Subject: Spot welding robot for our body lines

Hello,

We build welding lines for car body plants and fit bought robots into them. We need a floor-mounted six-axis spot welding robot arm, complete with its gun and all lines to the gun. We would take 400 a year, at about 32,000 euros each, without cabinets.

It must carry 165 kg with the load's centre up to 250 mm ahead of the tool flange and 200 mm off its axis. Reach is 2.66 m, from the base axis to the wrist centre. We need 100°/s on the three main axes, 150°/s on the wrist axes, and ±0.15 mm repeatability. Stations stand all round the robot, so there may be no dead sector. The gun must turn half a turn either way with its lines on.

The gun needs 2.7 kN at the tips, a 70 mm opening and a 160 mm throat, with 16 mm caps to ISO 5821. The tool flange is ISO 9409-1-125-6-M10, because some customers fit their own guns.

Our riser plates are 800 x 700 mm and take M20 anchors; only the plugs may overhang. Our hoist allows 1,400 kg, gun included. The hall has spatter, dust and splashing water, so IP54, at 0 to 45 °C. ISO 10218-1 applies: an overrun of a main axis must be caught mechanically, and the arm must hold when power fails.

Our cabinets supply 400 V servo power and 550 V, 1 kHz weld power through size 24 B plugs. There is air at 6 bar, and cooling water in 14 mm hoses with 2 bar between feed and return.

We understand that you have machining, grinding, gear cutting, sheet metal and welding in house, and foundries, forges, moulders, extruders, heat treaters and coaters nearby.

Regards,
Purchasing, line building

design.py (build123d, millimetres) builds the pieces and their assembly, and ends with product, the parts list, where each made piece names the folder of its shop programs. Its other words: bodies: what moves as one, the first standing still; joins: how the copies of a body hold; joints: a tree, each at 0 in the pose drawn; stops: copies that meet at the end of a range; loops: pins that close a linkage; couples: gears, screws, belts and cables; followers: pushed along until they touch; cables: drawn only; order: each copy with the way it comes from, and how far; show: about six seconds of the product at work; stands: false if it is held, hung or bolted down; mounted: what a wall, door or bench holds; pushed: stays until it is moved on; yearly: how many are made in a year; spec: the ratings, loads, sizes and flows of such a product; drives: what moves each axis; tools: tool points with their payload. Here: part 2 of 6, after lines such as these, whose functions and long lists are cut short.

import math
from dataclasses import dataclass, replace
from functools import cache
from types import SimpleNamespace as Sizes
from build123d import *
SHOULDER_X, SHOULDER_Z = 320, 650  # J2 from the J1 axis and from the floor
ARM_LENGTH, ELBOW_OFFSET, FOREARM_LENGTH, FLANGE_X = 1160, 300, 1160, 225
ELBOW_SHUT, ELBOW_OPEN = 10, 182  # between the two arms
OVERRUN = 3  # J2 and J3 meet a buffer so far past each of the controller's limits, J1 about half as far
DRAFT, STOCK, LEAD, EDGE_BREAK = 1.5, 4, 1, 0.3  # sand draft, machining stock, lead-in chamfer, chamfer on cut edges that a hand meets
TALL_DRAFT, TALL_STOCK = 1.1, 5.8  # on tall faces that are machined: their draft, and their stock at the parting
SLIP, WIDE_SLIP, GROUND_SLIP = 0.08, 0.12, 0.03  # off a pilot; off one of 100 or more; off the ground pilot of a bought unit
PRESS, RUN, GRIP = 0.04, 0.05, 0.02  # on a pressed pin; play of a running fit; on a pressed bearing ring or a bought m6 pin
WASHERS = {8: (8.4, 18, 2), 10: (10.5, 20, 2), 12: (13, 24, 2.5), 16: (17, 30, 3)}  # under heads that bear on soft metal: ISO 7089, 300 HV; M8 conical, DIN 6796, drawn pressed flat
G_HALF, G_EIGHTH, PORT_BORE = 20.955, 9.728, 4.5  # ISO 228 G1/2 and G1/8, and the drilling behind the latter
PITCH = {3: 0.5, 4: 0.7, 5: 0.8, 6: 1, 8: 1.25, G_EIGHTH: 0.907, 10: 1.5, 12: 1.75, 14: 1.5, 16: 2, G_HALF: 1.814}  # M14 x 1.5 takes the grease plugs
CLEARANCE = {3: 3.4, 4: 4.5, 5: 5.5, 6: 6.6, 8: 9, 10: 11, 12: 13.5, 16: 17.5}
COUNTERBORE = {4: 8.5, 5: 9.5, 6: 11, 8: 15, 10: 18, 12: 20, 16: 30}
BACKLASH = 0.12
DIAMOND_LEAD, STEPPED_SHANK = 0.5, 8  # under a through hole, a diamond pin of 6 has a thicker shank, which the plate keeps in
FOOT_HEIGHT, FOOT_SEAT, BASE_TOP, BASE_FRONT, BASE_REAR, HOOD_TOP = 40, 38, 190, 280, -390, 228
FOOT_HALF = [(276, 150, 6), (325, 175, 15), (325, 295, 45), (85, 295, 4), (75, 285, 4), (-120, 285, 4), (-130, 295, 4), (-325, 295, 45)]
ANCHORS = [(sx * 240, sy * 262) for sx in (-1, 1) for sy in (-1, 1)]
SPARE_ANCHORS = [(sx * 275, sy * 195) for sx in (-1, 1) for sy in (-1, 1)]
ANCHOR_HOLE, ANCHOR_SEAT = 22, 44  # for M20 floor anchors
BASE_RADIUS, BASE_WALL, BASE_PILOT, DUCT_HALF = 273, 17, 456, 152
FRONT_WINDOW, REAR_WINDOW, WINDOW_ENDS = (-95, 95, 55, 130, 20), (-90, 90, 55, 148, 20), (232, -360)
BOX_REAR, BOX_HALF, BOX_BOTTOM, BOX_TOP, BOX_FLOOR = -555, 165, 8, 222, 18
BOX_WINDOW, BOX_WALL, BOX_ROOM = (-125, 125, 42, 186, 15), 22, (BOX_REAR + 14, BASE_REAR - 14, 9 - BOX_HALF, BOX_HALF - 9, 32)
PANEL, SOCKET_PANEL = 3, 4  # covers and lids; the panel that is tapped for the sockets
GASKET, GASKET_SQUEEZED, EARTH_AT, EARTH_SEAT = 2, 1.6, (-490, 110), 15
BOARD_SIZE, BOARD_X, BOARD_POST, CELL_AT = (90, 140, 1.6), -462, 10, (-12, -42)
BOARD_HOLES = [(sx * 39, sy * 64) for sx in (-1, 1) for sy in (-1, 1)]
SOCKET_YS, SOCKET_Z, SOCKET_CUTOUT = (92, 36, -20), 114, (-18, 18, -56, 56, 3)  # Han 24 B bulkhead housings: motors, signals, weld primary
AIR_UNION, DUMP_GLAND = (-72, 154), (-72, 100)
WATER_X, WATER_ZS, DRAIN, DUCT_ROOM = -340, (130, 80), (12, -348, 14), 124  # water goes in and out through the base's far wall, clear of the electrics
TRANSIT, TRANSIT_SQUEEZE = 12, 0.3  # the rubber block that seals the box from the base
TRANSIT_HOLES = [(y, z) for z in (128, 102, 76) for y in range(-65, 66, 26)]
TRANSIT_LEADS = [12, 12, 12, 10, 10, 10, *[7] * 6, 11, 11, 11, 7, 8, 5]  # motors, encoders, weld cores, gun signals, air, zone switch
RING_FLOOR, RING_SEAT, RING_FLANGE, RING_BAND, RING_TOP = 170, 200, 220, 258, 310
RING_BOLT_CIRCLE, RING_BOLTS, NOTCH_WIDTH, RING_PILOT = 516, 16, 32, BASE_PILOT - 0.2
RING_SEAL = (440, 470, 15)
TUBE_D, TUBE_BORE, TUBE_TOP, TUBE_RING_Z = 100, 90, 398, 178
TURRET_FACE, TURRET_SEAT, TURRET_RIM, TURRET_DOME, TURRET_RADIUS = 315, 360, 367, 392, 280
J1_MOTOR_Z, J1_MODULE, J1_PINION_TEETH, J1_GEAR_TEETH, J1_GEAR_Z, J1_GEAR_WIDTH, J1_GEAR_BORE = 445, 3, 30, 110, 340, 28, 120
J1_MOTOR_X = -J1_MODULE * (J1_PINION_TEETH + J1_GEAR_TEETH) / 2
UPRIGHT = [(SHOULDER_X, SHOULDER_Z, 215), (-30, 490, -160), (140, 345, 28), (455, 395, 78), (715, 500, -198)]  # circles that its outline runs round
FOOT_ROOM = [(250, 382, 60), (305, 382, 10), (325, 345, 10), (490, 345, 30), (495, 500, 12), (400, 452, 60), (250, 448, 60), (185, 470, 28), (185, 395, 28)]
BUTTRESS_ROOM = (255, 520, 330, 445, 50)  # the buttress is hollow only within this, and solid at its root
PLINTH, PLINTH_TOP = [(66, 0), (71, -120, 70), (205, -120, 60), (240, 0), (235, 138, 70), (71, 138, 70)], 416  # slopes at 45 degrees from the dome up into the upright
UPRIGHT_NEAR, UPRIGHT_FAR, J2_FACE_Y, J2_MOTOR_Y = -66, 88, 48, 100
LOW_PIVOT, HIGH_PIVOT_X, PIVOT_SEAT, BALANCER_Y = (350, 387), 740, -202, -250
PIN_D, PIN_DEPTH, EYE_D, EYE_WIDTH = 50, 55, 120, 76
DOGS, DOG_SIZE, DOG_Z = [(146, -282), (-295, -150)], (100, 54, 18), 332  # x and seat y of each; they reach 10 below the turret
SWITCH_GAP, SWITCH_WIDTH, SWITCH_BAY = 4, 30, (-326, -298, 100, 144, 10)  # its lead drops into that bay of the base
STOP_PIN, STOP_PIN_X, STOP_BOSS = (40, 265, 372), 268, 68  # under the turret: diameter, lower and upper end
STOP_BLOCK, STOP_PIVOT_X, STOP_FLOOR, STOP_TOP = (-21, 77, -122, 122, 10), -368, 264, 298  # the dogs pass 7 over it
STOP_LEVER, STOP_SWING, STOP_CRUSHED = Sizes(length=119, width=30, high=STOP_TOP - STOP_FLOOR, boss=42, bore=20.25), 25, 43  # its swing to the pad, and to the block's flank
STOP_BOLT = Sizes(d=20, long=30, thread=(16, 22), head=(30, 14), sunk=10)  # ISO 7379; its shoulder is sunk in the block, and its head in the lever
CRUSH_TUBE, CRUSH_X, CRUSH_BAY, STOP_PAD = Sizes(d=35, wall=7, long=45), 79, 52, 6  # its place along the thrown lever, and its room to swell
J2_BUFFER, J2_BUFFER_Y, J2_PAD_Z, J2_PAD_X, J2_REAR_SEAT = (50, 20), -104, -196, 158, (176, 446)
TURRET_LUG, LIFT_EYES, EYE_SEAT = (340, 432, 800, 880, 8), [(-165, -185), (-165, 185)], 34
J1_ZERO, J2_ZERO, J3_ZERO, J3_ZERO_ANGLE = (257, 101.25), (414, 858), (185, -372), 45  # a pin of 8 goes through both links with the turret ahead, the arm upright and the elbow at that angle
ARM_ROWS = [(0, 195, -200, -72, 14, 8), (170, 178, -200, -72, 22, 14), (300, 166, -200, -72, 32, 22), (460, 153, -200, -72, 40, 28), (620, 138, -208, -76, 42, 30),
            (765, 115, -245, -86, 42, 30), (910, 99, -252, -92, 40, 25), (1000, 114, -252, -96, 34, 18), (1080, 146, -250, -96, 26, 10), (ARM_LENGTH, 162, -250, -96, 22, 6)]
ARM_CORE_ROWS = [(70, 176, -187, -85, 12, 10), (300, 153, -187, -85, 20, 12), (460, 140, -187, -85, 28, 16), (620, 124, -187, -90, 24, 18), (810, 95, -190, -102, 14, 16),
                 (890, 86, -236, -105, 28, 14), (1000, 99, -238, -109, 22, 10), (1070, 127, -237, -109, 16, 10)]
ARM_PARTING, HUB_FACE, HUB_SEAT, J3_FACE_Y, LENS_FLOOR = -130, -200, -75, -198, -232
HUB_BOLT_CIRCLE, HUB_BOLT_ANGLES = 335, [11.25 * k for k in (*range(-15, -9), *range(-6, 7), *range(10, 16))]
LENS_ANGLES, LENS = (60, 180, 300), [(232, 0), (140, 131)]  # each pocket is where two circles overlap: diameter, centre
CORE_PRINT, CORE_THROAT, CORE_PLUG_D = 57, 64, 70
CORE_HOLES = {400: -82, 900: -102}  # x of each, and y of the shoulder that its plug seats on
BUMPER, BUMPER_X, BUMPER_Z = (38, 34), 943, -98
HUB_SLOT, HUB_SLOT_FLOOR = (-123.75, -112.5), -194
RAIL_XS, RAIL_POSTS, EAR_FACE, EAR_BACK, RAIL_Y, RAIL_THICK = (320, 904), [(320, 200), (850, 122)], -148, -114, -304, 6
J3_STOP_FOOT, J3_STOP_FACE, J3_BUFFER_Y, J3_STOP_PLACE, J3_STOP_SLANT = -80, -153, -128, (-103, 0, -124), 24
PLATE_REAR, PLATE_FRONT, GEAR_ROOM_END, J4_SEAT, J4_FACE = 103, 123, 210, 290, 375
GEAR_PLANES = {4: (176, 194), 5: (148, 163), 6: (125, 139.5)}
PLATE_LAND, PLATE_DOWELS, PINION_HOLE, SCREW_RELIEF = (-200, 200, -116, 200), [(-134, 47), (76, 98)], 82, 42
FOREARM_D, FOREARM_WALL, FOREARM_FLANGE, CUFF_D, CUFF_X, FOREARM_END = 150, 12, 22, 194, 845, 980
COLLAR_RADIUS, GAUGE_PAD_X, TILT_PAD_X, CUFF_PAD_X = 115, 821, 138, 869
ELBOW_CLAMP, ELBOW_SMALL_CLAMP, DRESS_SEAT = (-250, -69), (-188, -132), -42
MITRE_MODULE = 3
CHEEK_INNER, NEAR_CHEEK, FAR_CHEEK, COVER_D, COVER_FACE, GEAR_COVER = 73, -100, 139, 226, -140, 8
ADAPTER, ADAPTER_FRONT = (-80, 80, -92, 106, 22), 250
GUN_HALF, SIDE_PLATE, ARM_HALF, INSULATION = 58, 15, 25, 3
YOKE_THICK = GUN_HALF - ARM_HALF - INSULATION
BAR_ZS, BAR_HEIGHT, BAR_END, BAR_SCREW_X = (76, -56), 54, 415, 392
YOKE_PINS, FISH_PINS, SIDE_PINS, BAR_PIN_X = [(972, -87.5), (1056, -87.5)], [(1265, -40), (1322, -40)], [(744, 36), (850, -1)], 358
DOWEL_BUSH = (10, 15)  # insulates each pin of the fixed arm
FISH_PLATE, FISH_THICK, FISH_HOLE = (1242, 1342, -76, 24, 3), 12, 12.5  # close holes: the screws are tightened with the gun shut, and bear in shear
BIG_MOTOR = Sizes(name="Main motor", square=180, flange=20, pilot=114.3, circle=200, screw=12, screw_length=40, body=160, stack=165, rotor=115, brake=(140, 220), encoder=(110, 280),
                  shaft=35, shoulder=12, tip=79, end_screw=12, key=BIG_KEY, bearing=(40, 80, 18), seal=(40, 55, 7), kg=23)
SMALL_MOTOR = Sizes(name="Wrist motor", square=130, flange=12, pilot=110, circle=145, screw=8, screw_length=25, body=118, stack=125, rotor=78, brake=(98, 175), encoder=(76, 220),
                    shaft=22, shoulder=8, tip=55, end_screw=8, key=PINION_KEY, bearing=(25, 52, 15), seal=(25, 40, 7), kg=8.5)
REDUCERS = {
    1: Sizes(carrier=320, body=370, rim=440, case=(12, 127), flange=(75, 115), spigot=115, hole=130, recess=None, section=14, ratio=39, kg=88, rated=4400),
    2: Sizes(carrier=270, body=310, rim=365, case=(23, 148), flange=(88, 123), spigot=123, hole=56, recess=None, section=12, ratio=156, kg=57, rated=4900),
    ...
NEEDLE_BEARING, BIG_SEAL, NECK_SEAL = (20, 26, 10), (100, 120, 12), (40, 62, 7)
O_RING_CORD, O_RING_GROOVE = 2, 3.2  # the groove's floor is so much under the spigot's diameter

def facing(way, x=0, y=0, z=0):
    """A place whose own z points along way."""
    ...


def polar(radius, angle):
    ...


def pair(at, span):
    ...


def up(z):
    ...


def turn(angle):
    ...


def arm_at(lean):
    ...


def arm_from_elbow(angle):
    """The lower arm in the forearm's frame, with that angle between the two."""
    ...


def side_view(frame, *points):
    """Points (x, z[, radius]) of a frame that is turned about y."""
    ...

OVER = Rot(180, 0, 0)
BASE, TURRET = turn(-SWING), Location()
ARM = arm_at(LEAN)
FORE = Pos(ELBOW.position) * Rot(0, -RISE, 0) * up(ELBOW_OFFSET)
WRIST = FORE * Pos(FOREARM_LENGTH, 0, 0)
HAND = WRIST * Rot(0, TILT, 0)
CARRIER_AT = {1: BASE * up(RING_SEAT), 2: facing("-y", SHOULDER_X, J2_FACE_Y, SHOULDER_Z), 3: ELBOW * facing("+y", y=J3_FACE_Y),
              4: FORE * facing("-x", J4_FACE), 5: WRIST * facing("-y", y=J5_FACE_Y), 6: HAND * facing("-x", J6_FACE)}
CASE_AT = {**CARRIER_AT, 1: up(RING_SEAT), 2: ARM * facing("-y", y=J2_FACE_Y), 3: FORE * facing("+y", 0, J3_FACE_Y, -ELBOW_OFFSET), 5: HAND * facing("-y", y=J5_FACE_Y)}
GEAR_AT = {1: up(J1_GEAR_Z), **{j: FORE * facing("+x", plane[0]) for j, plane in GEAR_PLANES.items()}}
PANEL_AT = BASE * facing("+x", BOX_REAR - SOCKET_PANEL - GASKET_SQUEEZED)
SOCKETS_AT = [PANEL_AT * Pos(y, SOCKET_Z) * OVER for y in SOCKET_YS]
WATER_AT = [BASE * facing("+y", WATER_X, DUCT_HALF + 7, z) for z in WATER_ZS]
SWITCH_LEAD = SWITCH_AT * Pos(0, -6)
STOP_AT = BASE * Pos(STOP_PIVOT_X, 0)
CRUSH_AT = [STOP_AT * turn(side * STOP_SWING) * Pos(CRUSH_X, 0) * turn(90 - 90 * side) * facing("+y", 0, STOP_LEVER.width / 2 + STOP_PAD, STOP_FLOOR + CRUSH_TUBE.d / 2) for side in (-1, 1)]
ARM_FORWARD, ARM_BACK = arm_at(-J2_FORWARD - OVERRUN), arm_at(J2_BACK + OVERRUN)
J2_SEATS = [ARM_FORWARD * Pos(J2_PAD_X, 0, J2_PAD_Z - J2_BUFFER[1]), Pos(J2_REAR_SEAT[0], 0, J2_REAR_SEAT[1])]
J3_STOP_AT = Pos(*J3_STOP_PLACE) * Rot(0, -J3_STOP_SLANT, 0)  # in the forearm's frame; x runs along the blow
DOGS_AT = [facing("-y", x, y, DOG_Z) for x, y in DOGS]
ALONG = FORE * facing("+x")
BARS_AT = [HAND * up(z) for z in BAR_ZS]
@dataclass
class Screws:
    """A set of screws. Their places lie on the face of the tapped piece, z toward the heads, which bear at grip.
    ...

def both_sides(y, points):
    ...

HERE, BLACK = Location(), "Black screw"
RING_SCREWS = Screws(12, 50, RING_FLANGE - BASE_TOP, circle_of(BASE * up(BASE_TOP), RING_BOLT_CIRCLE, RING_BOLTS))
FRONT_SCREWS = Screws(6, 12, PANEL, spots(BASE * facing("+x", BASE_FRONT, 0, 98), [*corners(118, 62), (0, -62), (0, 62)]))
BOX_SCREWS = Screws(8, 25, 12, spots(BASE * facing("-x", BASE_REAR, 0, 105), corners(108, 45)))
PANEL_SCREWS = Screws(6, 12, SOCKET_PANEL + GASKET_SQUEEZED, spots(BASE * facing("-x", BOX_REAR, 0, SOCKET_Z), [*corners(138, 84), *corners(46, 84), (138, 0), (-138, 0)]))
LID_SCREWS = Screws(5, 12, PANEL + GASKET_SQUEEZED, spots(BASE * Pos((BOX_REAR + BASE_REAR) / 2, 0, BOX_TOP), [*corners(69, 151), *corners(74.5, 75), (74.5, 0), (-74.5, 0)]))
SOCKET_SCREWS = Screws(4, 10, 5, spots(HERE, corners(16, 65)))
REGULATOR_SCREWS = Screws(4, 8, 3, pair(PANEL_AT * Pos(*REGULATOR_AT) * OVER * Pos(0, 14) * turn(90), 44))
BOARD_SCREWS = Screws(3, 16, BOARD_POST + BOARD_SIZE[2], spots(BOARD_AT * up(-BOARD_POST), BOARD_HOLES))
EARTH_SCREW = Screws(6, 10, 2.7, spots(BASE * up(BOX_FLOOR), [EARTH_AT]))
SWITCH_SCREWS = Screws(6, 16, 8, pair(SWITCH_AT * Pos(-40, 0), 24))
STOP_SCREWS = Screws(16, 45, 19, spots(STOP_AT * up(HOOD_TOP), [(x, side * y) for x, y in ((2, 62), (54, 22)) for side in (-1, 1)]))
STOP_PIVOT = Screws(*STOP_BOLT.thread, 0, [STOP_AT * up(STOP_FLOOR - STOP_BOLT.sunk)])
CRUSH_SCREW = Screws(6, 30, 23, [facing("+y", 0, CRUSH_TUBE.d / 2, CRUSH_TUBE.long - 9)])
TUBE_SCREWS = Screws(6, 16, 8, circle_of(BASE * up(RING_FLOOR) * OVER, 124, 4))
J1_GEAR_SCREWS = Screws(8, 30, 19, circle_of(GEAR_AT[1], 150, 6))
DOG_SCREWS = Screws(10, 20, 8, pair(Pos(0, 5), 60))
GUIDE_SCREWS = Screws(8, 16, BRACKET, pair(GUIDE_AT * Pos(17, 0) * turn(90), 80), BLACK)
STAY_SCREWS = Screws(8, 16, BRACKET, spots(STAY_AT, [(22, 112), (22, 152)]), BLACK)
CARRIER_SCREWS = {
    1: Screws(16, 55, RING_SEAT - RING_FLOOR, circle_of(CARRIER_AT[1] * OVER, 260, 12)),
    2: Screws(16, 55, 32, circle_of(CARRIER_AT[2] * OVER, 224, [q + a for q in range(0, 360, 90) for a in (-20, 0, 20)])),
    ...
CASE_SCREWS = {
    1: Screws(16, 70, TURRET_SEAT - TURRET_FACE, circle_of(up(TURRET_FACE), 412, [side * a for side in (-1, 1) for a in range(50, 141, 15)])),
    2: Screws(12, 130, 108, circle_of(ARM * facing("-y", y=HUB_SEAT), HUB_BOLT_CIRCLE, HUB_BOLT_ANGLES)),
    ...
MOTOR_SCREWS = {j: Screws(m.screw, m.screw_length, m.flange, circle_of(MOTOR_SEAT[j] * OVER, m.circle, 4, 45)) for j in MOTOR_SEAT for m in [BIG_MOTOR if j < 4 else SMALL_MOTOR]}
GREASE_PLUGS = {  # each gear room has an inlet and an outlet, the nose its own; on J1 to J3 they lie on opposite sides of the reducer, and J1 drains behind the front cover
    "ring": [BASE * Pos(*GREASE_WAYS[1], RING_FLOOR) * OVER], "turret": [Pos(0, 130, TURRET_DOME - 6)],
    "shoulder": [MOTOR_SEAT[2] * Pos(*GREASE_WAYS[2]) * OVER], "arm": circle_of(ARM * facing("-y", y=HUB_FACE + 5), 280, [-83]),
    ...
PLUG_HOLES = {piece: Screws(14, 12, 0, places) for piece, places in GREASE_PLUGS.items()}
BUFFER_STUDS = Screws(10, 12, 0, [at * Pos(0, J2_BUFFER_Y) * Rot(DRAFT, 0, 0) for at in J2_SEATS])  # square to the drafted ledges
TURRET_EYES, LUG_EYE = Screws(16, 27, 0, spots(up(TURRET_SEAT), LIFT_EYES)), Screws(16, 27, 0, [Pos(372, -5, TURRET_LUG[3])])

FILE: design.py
@dataclass
class Dowels:
    """Pins that stand half in each of two pieces. Their places lie on the joint, z out of the piece that they are pressed into.

    diamonds: which of them have a head that is relieved along its own x, the line to the pilot or round pin that centres the two pieces.
    stepped: their shanks are thicker than their heads.
    """

    d: int
    length: int
    places: list
    diamonds: tuple = ()
    stepped: bool = False

    def seat(self, k):
        return STEPPED_SHANK if self.stepped and k in self.diamonds else self.d


def clocking(at, circle, angle, d=8):
    return Dowels(d, {6: 12, 8: 20}[d], [at * turn(angle) * Pos(circle / 2, 0)], diamonds=(0,))


def round_and_diamond(d, length, places, stepped=False):
    """Pairs of pins; the second of each is relieved toward the first."""
    turned = [at for first, second in zip(places[::2], places[1::2]) for at in (first, Location(Plane(second.position, first.position - second.position, Axis(second).direction)))]
    return Dowels(d, length, turned, tuple(range(1, len(places), 2)), stepped)


# From the floor to the tool, a pilot centres each joint and one diamond pin clocks it
RING_DOWEL, WRIST_DOWEL = clocking(BASE * up(BASE_TOP), 500, 11.25), clocking(ALONG * up(FOREARM_END), 164, 45)
CARRIER_DOWELS = {j: clocking(CARRIER_AT[j], *at) for j, at in {1: (260, 15), 2: (224, 135), 3: (204, 0), 4: (182, 0), 5: (108, 0, 6), 6: (99, 0, 6)}.items()}
CASE_DOWELS = {j: clocking(CASE_AT[j] * up(REDUCERS[j].spigot) * (HERE if j == 5 else OVER), *at)
               for j, at in {1: (412, 0), 2: (HUB_BOLT_CIRCLE, -90), 3: (308, 0), 4: (258, 0), 5: (182, 0, 6), 6: (156, 90, 6)}.items()}
YOKE_DOWELS, FISH_DOWELS = Dowels(10, 40, both_sides(ARM_HALF, YOKE_PINS)), round_and_diamond(6, 20, both_sides(ARM_HALF, FISH_PINS), stepped=True)
SIDE_DOWELS = round_and_diamond(6, 20, both_sides(GUN_HALF, SIDE_PINS), stepped=True)
MOTOR_PLATE_DOWELS = round_and_diamond(6, 20, [FORE * facing("-x", PLATE_FRONT, *at) for at in PLATE_DOWELS], stepped=True)
BAR_DOWELS = Dowels(8, 30, both_sides(GUN_HALF, [(BAR_PIN_X, z) for z in BAR_ZS]))  # drawn out by their threads for a gun change, they bring the gun back to its place
ADAPTER_DOWELS = round_and_diamond(8, 20, [p for at in BARS_AT for p in pair(at * facing("+x", ADAPTER_FRONT), 88)])  # they set the bars square, and at the pitch of the side plates' holes
STOP_DOWELS = Dowels(20, 50, pair(STOP_AT * Pos(10, 0, HOOD_TOP) * turn(90), 196))  # they take a stop's blow in shear
STOP_DOWEL_ROOM = 0.25  # in the block's second hole: the first dowel alone locates the block, and a blow brings both to bear
J3_STOP_DOWEL = replace(STOP_DOWELS, places=[FORE * facing("-y", -95, DRESS_SEAT, -137)])


# ---------------------------------------------------------------- sketches
def outline(points):
    """A polygon; a third number rounds that corner."""
    marks = []
    for before, here, after in zip([points[-1], *points[:-1]], points, [*points[1:], points[0]]):
        p = Vector(*here[:2])
        a, b = (Vector(*before[:2]) - p).normalized(), (Vector(*after[:2]) - p).normalized()
        if len(here) > 2 and here[2]:
            half = math.acos(a.dot(b)) / 2
            reach = here[2] / math.tan(half)
            marks.append((p + a * reach, p + (a + b).normalized() * (here[2] / math.sin(half) - here[2]), p + b * reach))
        else:
            marks.append((p,))
    return joined(marks)


def joined(marks):
    edges = []
    for mark, following in zip(marks, [*marks[1:], marks[0]]):
        if len(mark) == 3:
            edges.append(Edge.make_three_point_arc(*mark))
        if (following[0] - mark[-1]).length > 1e-6:
            edges.append(Edge.make_line(mark[-1], following[0]))
    return Face(Wire(edges))


def belt(circles):
    """The outline of a belt laid anticlockwise round circles (u, v, radius); a negative radius presses it in."""
    normals = []
    for (u0, v0, r0), (u1, v1, r1) in zip(circles, [*circles[1:], circles[0]]):
        normals.append(math.atan2(v1 - v0, u1 - u0) - math.acos((r0 - r1) / math.hypot(u1 - u0, v1 - v0)))
    marks = []
    for (u, v, r), on, off in zip(circles, [normals[-1], *normals[:-1]], normals):
        wrap = (off - on) % math.tau - (math.tau if r < 0 else 0)
        marks.append(tuple(Vector(u + r * math.cos(on + wrap * f), v + r * math.sin(on + wrap * f)) for f in (0, 0.5, 1)))
    return joined(marks)


def rect(u0, u1, v0, v1, r=0):
    return outline([(u0, v0, r), (u1, v0, r), (u1, v1, r), (u0, v1, r)])


def square(u, v, r=0):
    return rect(-u / 2, u / 2, -v / 2, v / 2, r)


def disc(d, u=0, v=0):
    return Face(Wire.make_circle(d / 2, Plane((u, v, 0))))


def half_tooth(module, teeth, radius):
    """Half the angle that an involute tooth of 20 degrees takes up at that radius."""
    pitch, pressure = module * teeth / 2, math.radians(20)
    roll = math.acos(min(pitch * math.cos(pressure) / radius, 1))
    return math.degrees((math.pi * module / 2 - BACKLASH) / (2 * pitch) + math.tan(pressure) - pressure - math.tan(roll) + roll)


def spur(module, teeth):
    """A spur gear's outline, with a tooth on +x."""
    pitch, marks = module * teeth / 2, []
    flank = [(r, half_tooth(module, teeth, r)) for r in (pitch - 1.25 * module, pitch, pitch + module)]
    for k in range(teeth):
        marks += [tuple(Vector(*polar(r, 360 * k / teeth + side * a)) for r, a in flank[::-side]) for side in (-1, 1)]
    return joined(marks)


def mitre_cone(gear):
    return MITRE_MODULE * gear.teeth / math.sqrt(2)


def mitre_point(gear, rise):
    """Radius and height of the point on the back cone that lies rise modules above the pitch cone."""
    return (mitre_cone(gear) + rise * MITRE_MODULE) / math.sqrt(2), (mitre_cone(gear) - rise * MITRE_MODULE) / math.sqrt(2)


def mitre_flank(gear):
    """Root, pitch and tip of one flank of a gap that lies on +x, one unit from the apex (Tredgold's involute)."""
    points = []
    for rise in (-1.2, 0, 1.1):
        r, h = mitre_point(gear, rise)
        tooth = math.sqrt(2) * half_tooth(MITRE_MODULE, gear.teeth * math.sqrt(2), mitre_cone(gear) + rise * MITRE_MODULE)
        points.append(polar(r / h, 180 / gear.teeth - tooth))
    return points


# ---------------------------------------------------------------- features
def across(axis, at):
    """The sketch plane across an axis: (y, z) for x, (x, z) for y, (x, y) for z."""
    return {"x": Plane.YZ.offset(at), "y": Plane.XZ.offset(-at), "z": Plane.XY.offset(at)}[axis]


def pad(axis, sketch, start, end, draft=0, edge=0):
    """A sketch extruded along an axis; it narrows by draft toward end, where its edge is rounded."""
    way = Vector(*(math.copysign(axis == a, end - start) for a in "xyz"))
    face = across(axis, start) * sketch
    face = face if face.normal_at().dot(way) > 0 else -face
    with BuildPart() as feature:
        extrude(face, abs(end - start), dir=face.normal_at(), taper=draft)
        if edge:
            fillet(feature.faces().sort_by(Axis((0, 0, 0), way))[-1].edges(), edge)
    return feature.part


def slab(axis, sketch, low, high, edge=0, parting=0, draft=DRAFT):
    """A pad to each side of a mould's parting."""
    return [pad(axis, sketch, parting, end, draft, edge) for end in (low, high)]


def spun(profile, axis="z", u=0, v=0):
    """A profile of (radius, place along the axis[, rounding]) revolved about an axis through (u, v)."""
    at = {"x": facing("+x", 0, u, v), "y": facing("+y", u, 0, v), "z": Pos(u, v)}[axis]
    with BuildPart() as feature:
        revolve(at * (Plane.XZ * outline(profile)), Axis(at))
    return feature.part


def rod(d, start, end, axis="z", u=0, v=0):
    return pad(axis, disc(d, u, v), start, end)


def steps(*rows, bore=0, lead=0.5):
    """A turned shaft or sleeve along z from rows (diameter, from, to), with a lead-in on each outer edge."""
    profile, ds = [], [0, *(row[0] for row in rows), 0]
    for (d, a, b), before, after in zip(rows, ds, ds[2:]):
        r = d / 2
        profile += [(r - lead, a), (r, a + lead)] if lead and before < d - 4 else [(r, a)]
        profile += [(r, b - lead), (r - lead, b)] if lead and after < d - 4 else [(r, b)]
    return spun([(bore / 2, rows[0][1]), *profile, (bore / 2, rows[-1][2])])


def seat(d, mouth, floor, axis="z", u=0, v=0, lead=LEAD):
    """The room of a bore, with a lead-in at its mouth."""
    way = math.copysign(lead, floor - mouth)
    return spun([(0, mouth), (d / 2 + lead, mouth), (d / 2, mouth + way), (d / 2, floor), (0, floor)], axis, u, v)


def o_ring_groove(d, z):
    return steps((d + 1, z - 1.4, z + 1.4), bore=d - O_RING_GROOVE, lead=0)


def drawable(shape, axis, low, high, pull, reach):
    """A body that lies in the parting, its end faces drafted: they stand at low and high at reach from the parting."""
    rise, far = reach * math.tan(math.radians(TALL_DRAFT)), 1.5
    points = [(low - rise, 0), (low + rise * (far - 1), -reach * far), (high - rise * (far - 1), -reach * far), (high + rise, 0), (high - rise * (far - 1), reach * far), (low + rise * (far - 1), reach * far)]
    (third,) = set("xyz") - {axis, pull}
    return shape & pad(third, outline([p if axis < pull else p[::-1] for p in points]), -1000, 1000)


def lofted(sections, ruled=True):
    with BuildPart() as feature:
        loft(sections, ruled=ruled)
    return feature.part


def cut(*shapes):
    add(list(shapes), mode=Mode.SUBTRACT)


def milled(d):
    """A seat too wide for the boring head, and which centres no input gear or mitre gear, is milled round, and gets that much play."""
    return d + (0.1 if d <= 200 else 0.15)


def core_drill(d):
    return round(20 * (d - PITCH[d])) / 20


def thread_depth(screws):
    return math.ceil(screws.length - screws.grip + 1.5 * PITCH[screws.d])


def tap(screws, frame=HERE, through=0):
    """Tapped holes, in the piece that stands at frame: blind with the drill's point, or through that depth."""
    r, core, depth = screws.d / 2, core_drill(screws.d) / 2, thread_depth(screws)
    drilled = depth + 2 * PITCH[screws.d]
    hole = rod(screws.d, 0, -through) if through else spun([(0, 0), (r, 0), (r, -depth), (core, -depth), (core, -drilled), (0, -drilled - core * math.tan(math.radians(20)))])
    cut(*(frame.inverse() * at * hole for at in screws.places))


def port(at, depth, bore=PORT_BORE):
    """A G1/8 port, and the drilling that leads on from it."""
    cut(at * steps((bore, -depth, -10), (core_drill(G_EIGHTH), -10, -8), (G_EIGHTH, -8, 0), lead=0))


def drill(screws, frame=HERE, sink=0, d=None):
    """Clearance holes through the grip; sink: a counterbore that rises so far from under the head."""
    r, head = (d or CLEARANCE[screws.d]) / 2, COUNTERBORE.get(screws.d, 0) / 2
    head, floor = (WASHERS[screws.d][1] / 2 + 0.5, screws.grip - WASHERS[screws.d][2]) if screws.washer else (head, screws.grip)
    top = [(head, floor), (head, floor + sink)] if sink else []
    hole = spun([(0, 0), (r, 0), (r, floor), *top, (0, floor + sink)])
    cut(*(frame.inverse() * at * hole for at in screws.places))


def brush_edges(piece, thickness):
    """A blank that is too large for the tumbler has its edges broken by hand, on both sides."""
    normals = {}
    for face in piece.faces():
        for edge in face.edges():
            normals.setdefault(edge, []).append(face.normal_at(edge @ 0.5))
    chamfer([edge for edge, n in normals.items() if n[0].dot(n[-1]) < 0.5 and abs(edge.length - thickness) > 0.01], EDGE_BREAK)


def ream(piece):
    """The holes of REAMED in that piece; blind ones end in the drill's point."""
    for at, d, depth in REAMED[piece]:
        r = d / 2 - 0.15
        cut(at * spun([(0, 0), (d / 2, 0), (d / 2, -depth), (r, -depth), (r, -depth - 0.6), (0, -depth - 0.6 - r * math.tan(math.radians(20)))]))


def pin_holes(frame, *sets, over=HERE):
    """(place, diameter, depth) in the piece at frame; over turns them into the piece that is lowered onto the pins."""
    return [(frame.inverse() * at * over, s.seat(k) if over is HERE else s.d, s.length / 2 + 0.5) for s in sets for k, at in enumerate(s.places)]


def two_faced_holes(face, thickness, dowels, points):
    """For a plate on each face: the round pins share a through hole, and each diamond pin has a blind one."""
    first, second = (face * Pos(*at) for at in points)
    return [(first, dowels.d, thickness), *((at, dowels.seat(1), dowels.length / 2 + 0.5) for at in (second, second * up(-thickness) * OVER))]


def unit_pin_hole(dowels, frame):
    cut(*(frame.inverse() * at * rod(dowels.d, 0, dowels.length / 2 + 1) for at in dowels.places))


# Dowel holes, and the holes by which each axis is zeroed: J1 to J3 by a pin through both links, J4 and J5 by a level on two pins, J6 by the tool's dowel
REAMED = {
    "Base": pin_holes(BASE, RING_DOWEL, STOP_DOWELS),
    "Stop block": [(at, d + room, depth) for (at, d, depth), room in zip(pin_holes(STOP_AT, STOP_DOWELS, over=OVER), (0, STOP_DOWEL_ROOM))],
    "J1 ring": [*pin_holes(BASE, CARRIER_DOWELS[1]), *pin_holes(BASE, RING_DOWEL, over=OVER), (Pos(*polar(*J1_ZERO), RING_BAND + 3), 8, 16)],
    "Turret": [*pin_holes(TURRET, CASE_DOWELS[1], CARRIER_DOWELS[2]), (Pos(*polar(*J1_ZERO), TURRET_FACE) * OVER, 8, 60), (facing("+y", J2_ZERO[0], 21, J2_ZERO[1]), 8, 52)],
    "Lower arm": [*pin_holes(ARM, CASE_DOWELS[2], CARRIER_DOWELS[3]),
                  *((facing("+y", x, -70, z), 8, 50) for x, z in side_view(arm_at(0).inverse(), J2_ZERO) + side_view(arm_from_elbow(J3_ZERO_ANGLE).inverse(), J3_ZERO))],
    "J3 stop block": pin_holes(FORE * J3_STOP_AT, J3_STOP_DOWEL, over=OVER),
    "Elbow housing": [*pin_holes(FORE, CASE_DOWELS[3], CASE_DOWELS[4], J3_STOP_DOWEL, MOTOR_PLATE_DOWELS), (facing("+y", J3_ZERO[0], 5, J3_ZERO[1]), 8, 40)],
    "Forearm": [*pin_holes(ALONG, CARRIER_DOWELS[4], WRIST_DOWEL), *((facing("-x", -FOREARM_D / 2 - 7, y, GAUGE_PAD_X), 6, 9) for y in (-18, 18))],
    "Wrist body": [*pin_holes(WRIST, CARRIER_DOWELS[5]), *pin_holes(WRIST, WRIST_DOWEL, over=OVER)],
    "Tilt housing": [*pin_holes(HAND, CASE_DOWELS[5], CASE_DOWELS[6]), *((facing("-y", TILT_PAD_X, NEAR_CHEEK, z), 6, 9) for z in (-26, 26))],
    "Tool flange": pin_holes(HAND * facing("+x"), CARRIER_DOWELS[6]),
    "Gun adapter": pin_holes(HAND, ADAPTER_DOWELS),
    "Gun bar": [*pin_holes(BARS_AT[0], BAR_DOWELS)[::2], *pin_holes(BARS_AT[0], ADAPTER_DOWELS, over=OVER)[:2]],
    "Side plate": [(Pos(*at, SIDE_PLATE), d, SIDE_PLATE) for d, points in ((SIDE_DOWELS.d, SIDE_PINS), (BAR_DOWELS.d, [(BAR_PIN_X, z) for z in BAR_ZS])) for at in points],
    "Yoke plate": [*two_faced_holes(up(YOKE_THICK), YOKE_THICK, SIDE_DOWELS, SIDE_PINS), *((Pos(*at, YOKE_THICK), DOWEL_BUSH[1], YOKE_THICK) for at in YOKE_PINS)],
    "Fixed arm": [*two_faced_holes(facing("-y", y=-ARM_HALF), 2 * ARM_HALF, FISH_DOWELS, FISH_PINS), *((facing("-y", x, -ARM_HALF, z), YOKE_DOWELS.d, 2 * ARM_HALF) for x, z in YOKE_PINS)],
    "Fish plate": [(Pos(*at, FISH_THICK), FISH_DOWELS.d, FISH_THICK) for at in FISH_PINS],
}


def marks_of(screws, frame):
    return [tuple((frame.inverse() * at).position)[:2] for at in screws.places]


def hub_keyway(key, bore, start, end):
    cut(pad("z", rect(0, keyway_top(key, bore), -key.b / 2, key.b / 2), start, end))


def keyway_top(key, bore):
    return bore / 2 + key.h - key.sunk + 0.3


def key_place(key, d, z):
    return facing("+x", d / 2 - key.sunk, 0, z)


def shaft_keyway(key, d, z):
    cut(key_place(key, d, z) * pad("z", belt([(0, side * (key.slot - key.b) / 2, key.b / 2) for side in (-1, 1)]), 0, key.h))

def folded(flat, folds):
    """The flat blank, bent panel by panel."""
    t, last = folds.thickness, len(folds.bends)
    with BuildPart() as sheet:
        for n in range(last + 1):
            strip = flat & rect(folds.start(n), folds.end(n), -1000, 1000)
            for face in strip.faces():
                add(folds.panel(n) * Pos(-folds.start(n), 0) * pad("z", face, 0, t))
            if n < last:
                zone = (flat & rect(folds.end(n) + 0.5, folds.start(n + 1) - 0.5, -1000, 1000)).bounding_box()
                at, angle = folds.panel(n) * Pos(folds.lengths[n], 0), folds.bends[n][0]
                revolve(at * (Plane.YZ * rect(zone.min.Y, zone.max.Y, 0, t)), Axis(at * facing("-y" if angle > 0 else "+y", z=folds.hinge(n))), abs(angle))
    return sheet.part


def flat_marks(places, frame, folds, n):
    """Where places on panel n lie in the flat."""
    return [tuple((Pos(folds.start(n), 0) * (frame * folds.panel(n)).inverse() * at).position)[:2] for at in places]


def pierced(sketch, *holes):
    """A sketch less sets of holes, each (diameter, places)."""
    return (sketch - [disc(d, *p) for d, points in holes for p in points]).face()


def flowing(rows, count):
    """Rows at even steps, on curves that pass through the given ones, never overshoot them and end level."""
    rates = [[(v - u) / (b[0] - a[0]) for u, v in zip(a[1:], b[1:])] for a, b in zip(rows, rows[1:])]
    level = [0] * len(rates[0])
    slopes = [level, *([2 * p * q / (p + q) if p * q > 0 else 0 for p, q in zip(a, b)] for a, b in zip(rates, rates[1:])), level]
    even = []
    for i in range(count + 1):
        x = rows[0][0] + (rows[-1][0] - rows[0][0]) * i / count
        k = max(n for n in range(len(rows) - 1) if rows[n][0] <= x)
        h = rows[k + 1][0] - rows[k][0]
        t = (x - rows[k][0]) / h
        even.append((x, *((1 + 2 * t) * (1 - t) ** 2 * a + t * (1 - t) ** 2 * h * p + t * t * (3 - 2 * t) * b + t * t * (t - 1) * h * q
                          for a, b, p, q in zip(rows[k][1:], rows[k + 1][1:], slopes[k], slopes[k + 1]))))
    return even


def arm_side(row):
    """One flank of the lower arm's section as (z, y, rounding), drafted from the parting."""
    _, half, outer, inner, outer_edge, inner_edge = row
    slope = math.tan(math.radians(2))
    return [(half - slope * (ARM_PARTING - outer), outer, outer_edge), (half, ARM_PARTING, 0), (half - slope * (inner - ARM_PARTING), inner, inner_edge)]


def arm_beam(rows):
    sections = [across("x", row[0]) * outline([(y, side * z, r) for side in (1, -1) for z, y, r in arm_side(row)[::side]]) for row in flowing(rows, 29)]
    return lofted(sections, ruled=False)


# ---------------------------------------------------------------- base
@cache
def base_casting():
    foot = [*FOOT_HALF, *((x, -y, r) for x, y, r in FOOT_HALF[::-1])]
    below = -STOCK
    with BuildPart() as casting:
        add(pad("z", outline(foot), below, FOOT_HEIGHT, DRAFT, 2))
        add(spun([(0, below), (BASE_RADIUS + 9, below), (BASE_RADIUS + 8, FOOT_HEIGHT + 2), (BASE_RADIUS + 3, FOOT_HEIGHT + 8, 10), (BASE_RADIUS, BASE_TOP + STOCK), (0, BASE_TOP + STOCK)]))
        add(pad("z", rect(150, BASE_FRONT + 7, -144, 144, 14), below, BASE_TOP - 8, DRAFT, 8))
        add(pad("z", rect(BASE_REAR + 20, -180, 8 - DUCT_HALF, DUCT_HALF - 8, 20), below, BASE_TOP - 4, DRAFT, 10))
        add(pad("z", rect(BASE_REAR - TALL_STOCK, -285, -DUCT_HALF - 7, DUCT_HALF + 7, 16), below, HOOD_TOP + 3, TALL_DRAFT, 6))
    return casting.part


def base_core():
    inner, below = BASE_RADIUS - BASE_WALL, -STOCK
    with BuildPart() as core:
        add(spun([(0, below), (inner + 5, below), (inner, 145, 12), (BASE_PILOT / 2 - STOCK, 155, 4), (BASE_PILOT / 2 - STOCK - 1, BASE_TOP + STOCK), (0, BASE_TOP + STOCK)]))
        add(pad("z", rect(BASE_REAR + 22, -190, -DUCT_ROOM, DUCT_ROOM, 20), below, 166, DRAFT, 10))
        add(pad("z", rect(BASE_REAR + 30, -308, -116, 116, 14), 150, HOOD_TOP - 44, DRAFT, 8))
        add(pad("z", rect(*SWITCH_BAY), below, 152, DRAFT, 3))
    return core.part


def make_base():
    with BuildPart() as base:
        add(base_casting())
        cut(base_core())
        cut(pad("x", rect(*FRONT_WINDOW), BASE_FRONT + 8, WINDOW_ENDS[0]), pad("x", rect(*REAR_WINDOW), BASE_REAR - 10, WINDOW_ENDS[1]))
        cut(pad("z", square(900, 700), 0, -10), rod(2 * BASE_RADIUS + 8, BASE_TOP, HOOD_TOP), pad("z", square(900, 700), HOOD_TOP, HOOD_TOP + 10))
        cut(pad("x", rect(-147, 147, -10, BASE_TOP), BASE_FRONT, BASE_FRONT + 20), pad("x", square(400, 500), BASE_REAR, BASE_REAR - 20))
        cut(seat(BASE_PILOT, BASE_TOP, 140), BASE.inverse() * SWITCH_LEAD * rod(13, 0, -85))
        for x, y in ANCHORS + SPARE_ANCHORS:
            cut(Pos(x, y) * steps((ANCHOR_HOLE, 0, FOOT_SEAT), (ANCHOR_SEAT, FOOT_SEAT, FOOT_HEIGHT + 5), lead=0))
        for screws in (RING_SCREWS, FRONT_SCREWS, BOX_SCREWS, SWITCH_SCREWS, STOP_SCREWS):
            tap(screws, BASE)
        tap(Screws(G_HALF, 0, 0, WATER_AT), BASE, through=45)
        cut(rod(DRAIN[0], DUCT_ROOM - 5, DUCT_HALF + 10, "y", *DRAIN[1:]))
        ream("Base")
    return base.part


def make_front_cover():
    with BuildPart() as cover:
        extrude(pierced(rect(-132, 132, 22, 174, 12), (CLEARANCE[6], marks_of(FRONT_SCREWS, BASE * facing("+x")))), PANEL)
    return cover.part


@cache
def box_casting():
    with BuildPart() as casting:
        add(pad("z", rect(BOX_REAR - TALL_STOCK, BASE_REAR + TALL_STOCK, -BOX_HALF, BOX_HALF, 12), BOX_TOP + 3, BOX_BOTTOM, TALL_DRAFT, 4))
    return casting.part


def box_core():
    return pad("z", rect(*BOX_ROOM), BOX_TOP + 3, BOX_FLOOR + 2, DRAFT, 6)


def make_connector_box():
    with BuildPart() as box:
        add(box_casting())
        cut(box_core())
        cut(pad("x", rect(*BOX_WINDOW), BOX_REAR - 9, BOX_REAR + BOX_WALL), pad("x", rect(*REAR_WINDOW), BASE_REAR + 9, BASE_REAR - BOX_WALL))
        add(pad("z", rect(BOX_REAR, BASE_REAR, -200, 200), 0, BOX_TOP), mode=Mode.INTERSECT)
        drill(BOX_SCREWS, BASE, sink=12)
        cut(*(BASE.inverse() * at * rod(9, 0, 12) for at in BOARD_SCREWS.places))
        tap(BOARD_SCREWS, BASE, through=12)
        cut(rod(EARTH_SEAT, BOX_FLOOR, BOX_FLOOR + 12, "z", *EARTH_AT))
        tap(EARTH_SCREW, BASE, through=12)
        tap(PANEL_SCREWS, BASE)
        tap(LID_SCREWS, BASE)
    return box.part


def lid_flat():
    return pierced(rect(BOX_REAR + 1, BASE_REAR - 1, 2 - BOX_HALF, BOX_HALF - 2, 10), (CLEARANCE[5], marks_of(LID_SCREWS, BASE)))


def make_box_lid():
    with BuildPart() as lid:
        extrude(lid_flat(), PANEL)
        brush_edges(lid, PANEL)
    return lid.part


def make_lid_gasket():
    with BuildPart() as gasket:
        extrude((lid_flat() - rect(*BOX_ROOM)).face(), GASKET)
    return gasket.part


def panel_blank():
    return pierced(rect(-150, 150, 18, 210, 8), (CLEARANCE[6], marks_of(PANEL_SCREWS, PANEL_AT)))


def panel_flat():
    return pierced(panel_blank() - [Pos(y, SOCKET_Z) * rect(*SOCKET_CUTOUT) for y in SOCKET_YS], (20.5, [AIR_UNION, DUMP_GLAND]))


def make_panel_gasket():
    with BuildPart() as gasket:
        extrude((panel_blank() - rect(*BOX_WINDOW)).face(), GASKET)
    return gasket.part


def transit_outline():
    return rect(*(size + side * TRANSIT_SQUEEZE for size, side in zip(REAR_WINDOW, (-1, 1, -1, 1, 1))))


def make_cable_transit():
    """Each lead is drawn through a hole that grips it, before its contacts go into the socket."""
    with BuildPart() as transit:
        extrude(transit_outline(), TRANSIT)
        cut(*(rod(d, 0, TRANSIT, "z", *at) for d, at in zip(TRANSIT_LEADS, TRANSIT_HOLES)))
    return transit.part


def make_connector_panel():
    with BuildPart() as panel:
        add(pad("z", panel_flat(), 0, SOCKET_PANEL))
        tap(SOCKET_SCREWS.at(*SOCKETS_AT), PANEL_AT, through=SOCKET_PANEL)
        tap(REGULATOR_SCREWS, PANEL_AT, through=SOCKET_PANEL)
    return panel.part


def make_backup_board():
    with BuildPart() as board:
        extrude(pierced(square(*BOARD_SIZE[:2]), (3.2, BOARD_HOLES + [(CELL_AT[0] + x, CELL_AT[1]) for x in (10.4, 27.4)])), BOARD_SIZE[2])
    return board.part


# ---------------------------------------------------------------- J1
@cache
def ring_casting():
    pilot, hole, low, top = BASE_PILOT / 2 + STOCK, TUBE_D / 2 - STOCK, RING_FLOOR - STOCK, RING_TOP + STOCK
    parting = BASE_TOP - STOCK
    return spun([(hole + 1, low), (pilot - 1, low), (pilot, parting, 2), (276, parting), (275, RING_FLANGE + 2, 3), (268, RING_FLANGE + 3, 3), (267, RING_BAND, 5), (246, RING_BAND + 2, 4),
                 (244.5, top), (231, top), (228, RING_SEAT + STOCK, 10), (hole + 1, RING_SEAT + STOCK), (hole, parting)])


def ring_notch():
    return rect(RING_BOLT_CIRCLE / 2 - 11, 300, -NOTCH_WIDTH / 2, NOTCH_WIDTH / 2, 11)


def make_j1_ring():
    with BuildPart() as ring:
        add(ring_casting())
        cut(rod(600, RING_TOP, RING_TOP + 10), spun([(0, 160), (300, 160), (300, BASE_TOP), (RING_PILOT / 2, BASE_TOP), (RING_PILOT / 2, RING_FLOOR + LEAD),
                                                     (RING_PILOT / 2 - LEAD, RING_FLOOR), (0, RING_FLOOR)]))
        cut(seat(RING_SEAL[1], RING_TOP, RING_TOP - RING_SEAL[2]), seat(milled(REDUCERS[1].carrier), RING_SEAT + STOCK, RING_SEAT), seat(TUBE_D, RING_FLOOR, RING_SEAT + 1))
        cut(*(turn(360 * k / RING_BOLTS) * pad("z", ring_notch(), RING_FLANGE, RING_TOP) for k in range(RING_BOLTS)))
        drill(RING_SCREWS, BASE)
        drill(CARRIER_SCREWS[1], BASE)
        tap(TUBE_SCREWS, BASE)
        tap(PLUG_HOLES["ring"], BASE, through=RING_SEAT + STOCK - RING_FLOOR)
        ream("J1 ring")
    return ring.part


def stop_pocket():
    """The fan in which the lever swings, open at the rear, and a bay for each crush tube."""
    half, boss = STOP_LEVER.width / 2, STOP_LEVER.boss + 12
    reach = half + STOP_PAD + CRUSH_TUBE.long
    fan = belt([(0, 0, half), *((*polar(140, side * STOP_CRUSHED), half) for side in (-1, 1))])
    bays = [turn(side * STOP_SWING) * Pos(CRUSH_X, side * reach / 2) * square(CRUSH_BAY, reach, 8.5) for side in (-1, 1)]
    return (fan + [belt([(-boss, 0, boss / 2), (0, 0, boss / 2)]), *bays]).face()


def make_stop_block():
    with BuildPart() as block:
        add(pad("z", rect(*STOP_BLOCK), HOOD_TOP, STOP_TOP))
        cut(pad("z", stop_pocket(), STOP_FLOOR, STOP_TOP))
        cut(seat(STOP_BOLT.d, STOP_FLOOR, STOP_FLOOR - STOP_BOLT.sunk, lead=0.5))
        drill(STOP_SCREWS, STOP_AT, sink=55)
        drill(CRUSH_SCREW.at(*CRUSH_AT), STOP_AT, sink=15)
        tap(STOP_PIVOT, STOP_AT, through=STOP_FLOOR - HOOD_TOP)
        ream("Stop block")
    return block.part


def lever_outline():
    half, tip, blend = STOP_LEVER.width / 2, 3, 12
    flank = [(22, half + blend, -blend), (STOP_LEVER.length - tip, half - tip, tip)]
    return belt([(0, 0, STOP_LEVER.boss / 2), *((x, side * y, r) for side in (-1, 1) for x, y, r in flank[::-side])])


def make_stop_lever():
    """The turret's pin pushes it over to either side, so that J1 has a full turn before it is stopped."""
    with BuildPart() as lever:
        extrude(lever_outline(), STOP_LEVER.high)
        cut(rod(STOP_LEVER.bore, 0, STOP_LEVER.high), rod(STOP_BOLT.head[0] + 1, STOP_BOLT.long - STOP_BOLT.sunk - 0.5, STOP_LEVER.high))
    return lever.part


def make_stop_pin():
    """Tempered to 40 HRC, so that it bends before it breaks."""
    with BuildPart() as pin:
        add(steps((STOP_PIN[0] + PRESS, *STOP_PIN[1:]), lead=2))
    return pin.part


def make_crush_tube():
    with BuildPart() as tube:
        add(steps((CRUSH_TUBE.d, 0, CRUSH_TUBE.long), bore=CRUSH_TUBE.d - 2 * CRUSH_TUBE.wall, lead=0))
        tap(CRUSH_SCREW, through=CRUSH_TUBE.wall + 2)
    return tube.part


def make_cable_tube():
    with BuildPart() as tube:
        add(steps((142, RING_FLOOR - TUBE_SCREWS.grip, RING_FLOOR), (TUBE_D - WIDE_SLIP, RING_FLOOR, TUBE_TOP), bore=TUBE_BORE, lead=LEAD))
        cut(*(seat(TUBE_BORE, mouth, RING_TOP, lead=2) for mouth in (RING_FLOOR - TUBE_SCREWS.grip, TUBE_TOP)), o_ring_groove(TUBE_D, TUBE_RING_Z))
        drill(TUBE_SCREWS, BASE)
    return tube.part


def make_j1_gear():
    with BuildPart() as gear:
        extrude(spur(J1_MODULE, J1_GEAR_TEETH), J1_GEAR_WIDTH)
        cut(seat(J1_GEAR_BORE, 0, J1_GEAR_WIDTH))
        drill(J1_GEAR_SCREWS, GEAR_AT[1], sink=10)
    return gear.part


def pinion(motor, module, teeth, start, end, length, hub, recess=0):
    """A pinion on a motor's shaft, measured from the motor's flange."""
    with BuildPart() as gear:
        add(steps((hub, motor.shoulder, length), lead=0))
        add(pad("z", spur(module, teeth), start, end))
        cut(seat(motor.shaft, motor.shoulder, length, lead=0.5))
        if recess:
            cut(rod(48, length - recess, length))
        hub_keyway(motor.key, motor.shaft, motor.shoulder, length)
    return gear.part


J1_PINION_END, J1_PINION_RECESS = J1_MOTOR_Z - J1_GEAR_Z + 1, 20
PINION_ENDS = {j: max(plane[1] - PLATE_REAR, SMALL_MOTOR.tip + 1) for j, plane in GEAR_PLANES.items()}


def make_j1_pinion():
    return pinion(BIG_MOTOR, J1_MODULE, J1_PINION_TEETH, J1_PINION_END - J1_GEAR_WIDTH - 2, J1_PINION_END, J1_PINION_END, 58, J1_PINION_RECESS)


# ---------------------------------------------------------------- turret
def buttress(inset, start, end):
    """Sweeps out from the foot of the upright to the balancer's boss."""
    x, z = LOW_PIVOT
    rows = [(start, 118, 103, 68), (start * 0.6 + end * 0.4, 56, 56, 66.5), (end, 4, 4, 64)]
    return lofted([across("y", y) * belt([(x - rear, z, r - inset), (x + front, z, r - inset)]) for y, rear, front, r in rows], ruled=False)


def buffer_ledges():
    """Carry the J2 buffers, ahead of the buttress and behind it; the rear one spreads into the dome and the buttress."""
    top, half, end = -J2_BUFFER_Y * math.tan(math.radians(DRAFT)), J2_BUFFER[0] / 2 + 7, J2_BUFFER_Y - 32
    block, pocket = [(half, top, 8), (-70, top, 8), (-70, -100, 8), (half - 14, -100, 50)], [(4, -28, 8), (-58, -28, 8), (-58, -76, 8), (-2, -76, 24)]
    spread = [*block[:2], (-104, -104, 20), (half + 80, -104, 8), (half + 80, -62, 8), (half + 18, -46, 60)]
    with BuildPart() as ledges:
        for at, side, body in zip(J2_SEATS, (1, -1), (block, spread)):
            solid, hollow = (outline(side_view(at, *((side * x, z, r) for x, z, r in points[::side]))) for points in (body, pocket))
            add(pad("y", solid, 0, end, DRAFT, 4))
            cut(pad("y", hollow, end - 1, -40, 2))
    return ledges.solids()


@cache
def turret_casting():
    low, half = TURRET_FACE - 0.2, BIG_MOTOR.square / 2 + 5
    with BuildPart() as casting:
        add(drawable(spun([(0, 300), (TURRET_RADIUS, 300), (TURRET_RADIUS, TURRET_RIM + 3, 12), (0, TURRET_RIM + 3)]), "z", low, TURRET_RIM - 5, "y", TURRET_RADIUS))
        add(drawable(spun([(0, 340), (196, 340), (186, TURRET_DOME + 1, 14), (0, TURRET_DOME + 1)]), "z", 345, TURRET_DOME - 3.5, "y", 180))
        add(slab("y", rect(J1_MOTOR_X - half, J1_MOTOR_X + half, low - STOCK, J1_MOTOR_Z + 5, 12), -half, half, 8))
        add(slab("y", belt(UPRIGHT), UPRIGHT_NEAR, UPRIGHT_FAR, 14))
        add(pad("z", outline(PLINTH), TURRET_SEAT, PLINTH_TOP, 45))
        add(pad("y", disc(290, SHOULDER_X, SHOULDER_Z), 60, J2_MOTOR_Y + 3, 8))
        add(slab("y", rect(*TURRET_LUG), -30, 20, 4))
        add(slab("y", rect(STOP_PIN_X - STOP_BOSS / 2, STOP_PIN_X + STOP_BOSS / 2, TURRET_FACE - STOCK, TURRET_SEAT, 3), -STOP_BOSS / 2, STOP_BOSS / 2))
        add(buffer_ledges())
        add(buttress(0, -50, -180))
        add(pad("y", disc(122, *LOW_PIVOT), -170, PIVOT_SEAT - 3, DRAFT))
        for x, y in DOGS:
            add(slab("y", rect(x - 58, x + 62, TURRET_FACE - TALL_STOCK, TURRET_RIM, 10), y - 3, 40, 2, draft=TALL_DRAFT))
    return casting.part


def foot_print():
    return pad("y", outline(FOOT_ROOM), UPRIGHT_FAR, 125, DRAFT)


def turret_cores():
    """The gear room with the pinion's well, the J2 reducer's room, and the hollow of the foot."""
    gears = spun([(0, 280), (REDUCERS[1].body / 2 - STOCK, 280), (REDUCERS[1].body / 2 - STOCK, 330), (174, 334), (173, 374, 4), (TUBE_D / 2 - 2, 374), (TUBE_D / 2 - 2, 425), (0, 425)])
    well = spun([(0, 333), (70, 333, 12), (70, 412, 12), (53, 425), (53, 480), (0, 480)], "z", J1_MOTOR_X)
    reducer = spun([(0, -74), (187, -74), (187, -34, 4), (168, -30, 4), (168, J2_FACE_Y - STOCK, 12), (53, J2_FACE_Y - STOCK), (53, 140), (0, 140)], "y", SHOULDER_X, SHOULDER_Z)
    foot = pad("y", outline(FOOT_ROOM), -42, UPRIGHT_FAR) + foot_print()
    lip = rod(REDUCERS[1].body - 2 * STOCK, 329, 346) & rod(140, 329, 346, "z", J1_MOTOR_X)  # the well's floor ends blunt
    hollow = buttress(26, -40, -140) & pad("y", rect(*BUTTRESS_ROOM), 0, PIVOT_SEAT)
    return [gears + well + lip, reducer, foot + hollow + rod(PIN_D - 2 * STOCK, -130, -240, "y", *LOW_PIVOT)]


def dog_land(x):
    return rect(x - 70, x + 58, 295, 385)


def turret_lands():
    """The seats of the cable guide and the clamp stay."""
    return [rect(-70, 70, -300, -226, 11), rect(20, 215, -300, -220, 11)]


def make_turret():
    shoulder = ("y", SHOULDER_X, SHOULDER_Z)
    with BuildPart() as turret:
        add(turret_casting())
        cut(*turret_cores())
        cut(pad("z", square(1200, 700), TURRET_FACE, 290), pad("z", rect(-330, -90, -120, 120), J1_MOTOR_Z, J1_MOTOR_Z + 20), rod(320, J2_MOTOR_Y, 120, *shoulder))
        cut(rod(140, PIVOT_SEAT, PIVOT_SEAT - 10, "y", *LOW_PIVOT), *(pad("y", dog_land(x), y, y - 10) for x, y in DOGS))
        cut(seat(milled(REDUCERS[1].body), TURRET_FACE, 329), seat(BIG_SEAL[1], 374, 374 + BIG_SEAL[2]), rod(TUBE_D + 4, 380, 400), seat(milled(BIG_MOTOR.pilot), J1_MOTOR_Z, 415, "z", J1_MOTOR_X))
        cut(seat(REDUCERS[2].carrier, J2_FACE_Y - STOCK, J2_FACE_Y, *shoulder), seat(BIG_MOTOR.pilot, J2_MOTOR_Y, 40, *shoulder), seat(PIN_D, PIVOT_SEAT, -135, "y", *LOW_PIVOT))
        cut(*(pad("z", land, TURRET_SEAT, 380) for land in turret_lands()))
        drill(CASE_SCREWS[1], sink=40)
        drill(CARRIER_SCREWS[2], sink=30)
        cut(GREASE_PLUGS["turret"][0] * rod(22, 0, 10))
        tap(PLUG_HOLES["turret"], through=14)
        tap(PLUG_HOLES["shoulder"], through=J2_MOTOR_Y - J2_FACE_Y)
        cut(seat(STOP_PIN[0], TURRET_FACE, STOP_PIN[2], "z", STOP_PIN_X), *(at * rod(EYE_SEAT, 0, 12) for at in TURRET_EYES.places))
        for screws in (MOTOR_SCREWS[1], MOTOR_SCREWS[2], DOG_SCREWS.at(*DOGS_AT), GUIDE_SCREWS, STAY_SCREWS, BUFFER_STUDS, TURRET_EYES, LUG_EYE):
            tap(screws)
        ream("Turret")
    return turret.part


def make_zone_dog():
    with BuildPart() as dog:
        extrude(square(*DOG_SIZE[:2], 8), DOG_SIZE[2])
        drill(DOG_SCREWS, sink=12)
    return dog.part


# ---------------------------------------------------------------- lower arm and balancer
@cache
def arm_casting():
    with BuildPart() as casting:
        add(arm_beam(ARM_ROWS))
        for row, way in ((ARM_ROWS[0], -1), (ARM_ROWS[-1], 1)):
            half = outline([(row[2], 0), *((y, z, r) for z, y, r in arm_side(row)), (row[3], 0)])
            revolve(across("x", row[0]) * half, Axis((row[0], 0, 0), (0, way, 0)), 180)
        cut(pad("y", belt([(HIGH_PIVOT_X, 0, 73), (500, -10, 132)]), -270, PIVOT_SEAT - 3, 4, 4))
        for x, z in RAIL_POSTS:
            add(slab("y", belt([(x, z, 22), (x, z - 90, 38)]), EAR_FACE - 3, EAR_BACK + 3, 3, ARM_PARTING))
        # The two lugs that meet the J2 buffers
        add(slab("y", outline([(20, -170), (70, J2_PAD_Z, 20), (J2_PAD_X + 32, J2_PAD_Z, 12), (J2_PAD_X + 75, -150)]), -172, -78, 4, ARM_PARTING))
        heel = side_view(ARM_BACK.inverse() * J2_SEATS[1] * up(J2_BUFFER[1]), (-32, 0, 8), (95, 0, 8), (95, 20, 8), (-32, 90, 8))
        add(slab("y", outline(heel), -138, -78, 4, ARM_PARTING))
        # And the one that meets the J3 buffer
        anvil = side_view(arm_from_elbow(ELBOW_OPEN + OVERRUN).inverse() * J3_STOP_AT * Pos(-J2_BUFFER[1], 0), (0, -50, 5), (0, 28, 5), (-26, 28, 20), (-90, -20, 5), (-90, -50, 5))
        add(slab("y", outline(anvil), J3_BUFFER_Y - 28, J3_BUFFER_Y + 25, 3, ARM_PARTING))
    return casting.part


@cache
def arm_cores():
    """The hollow of the beam, and the rooms of the two reducers."""
    with BuildPart() as beam:
        add(arm_beam(ARM_CORE_ROWS))
        cut(rod(376, -260, -60, "y"), rod(312, -260, -60, "y", ARM_LENGTH), rod(96, -260, -145, "y", HIGH_PIVOT_X), rod(36, -70, -120, "z", BUMPER_X, ARM_PARTING))
        add(rod(PIN_D - 2 * STOCK, -240, -140, "y", HIGH_PIVOT_X))
        add([rod(CORE_PRINT, -120, -40, "y", x) for x in CORE_HOLES])
    hub = spun([(0, -180), (REDUCERS[2].body / 2 - STOCK, -180, 3), (REDUCERS[2].body / 2 - STOCK, -40), (0, -40)], "y")
    top = spun([(0, -218), (44, -218, 6), (48, J3_FACE_Y + STOCK), (143, J3_FACE_Y + STOCK, 6), (143, -93), (0, -93)], "y", ARM_LENGTH)
    return [beam.part, hub, top]

def lens():
    pocket = (disc(*LENS[0]) & disc(*LENS[1])).face()
    return pocket.fillet_2d(11, [v for v in pocket.vertices() if abs(v.Y) > 20])


def hub_slot():
    return belt([(*polar(HUB_BOLT_CIRCLE / 2, a), 12) for a in HUB_SLOT])
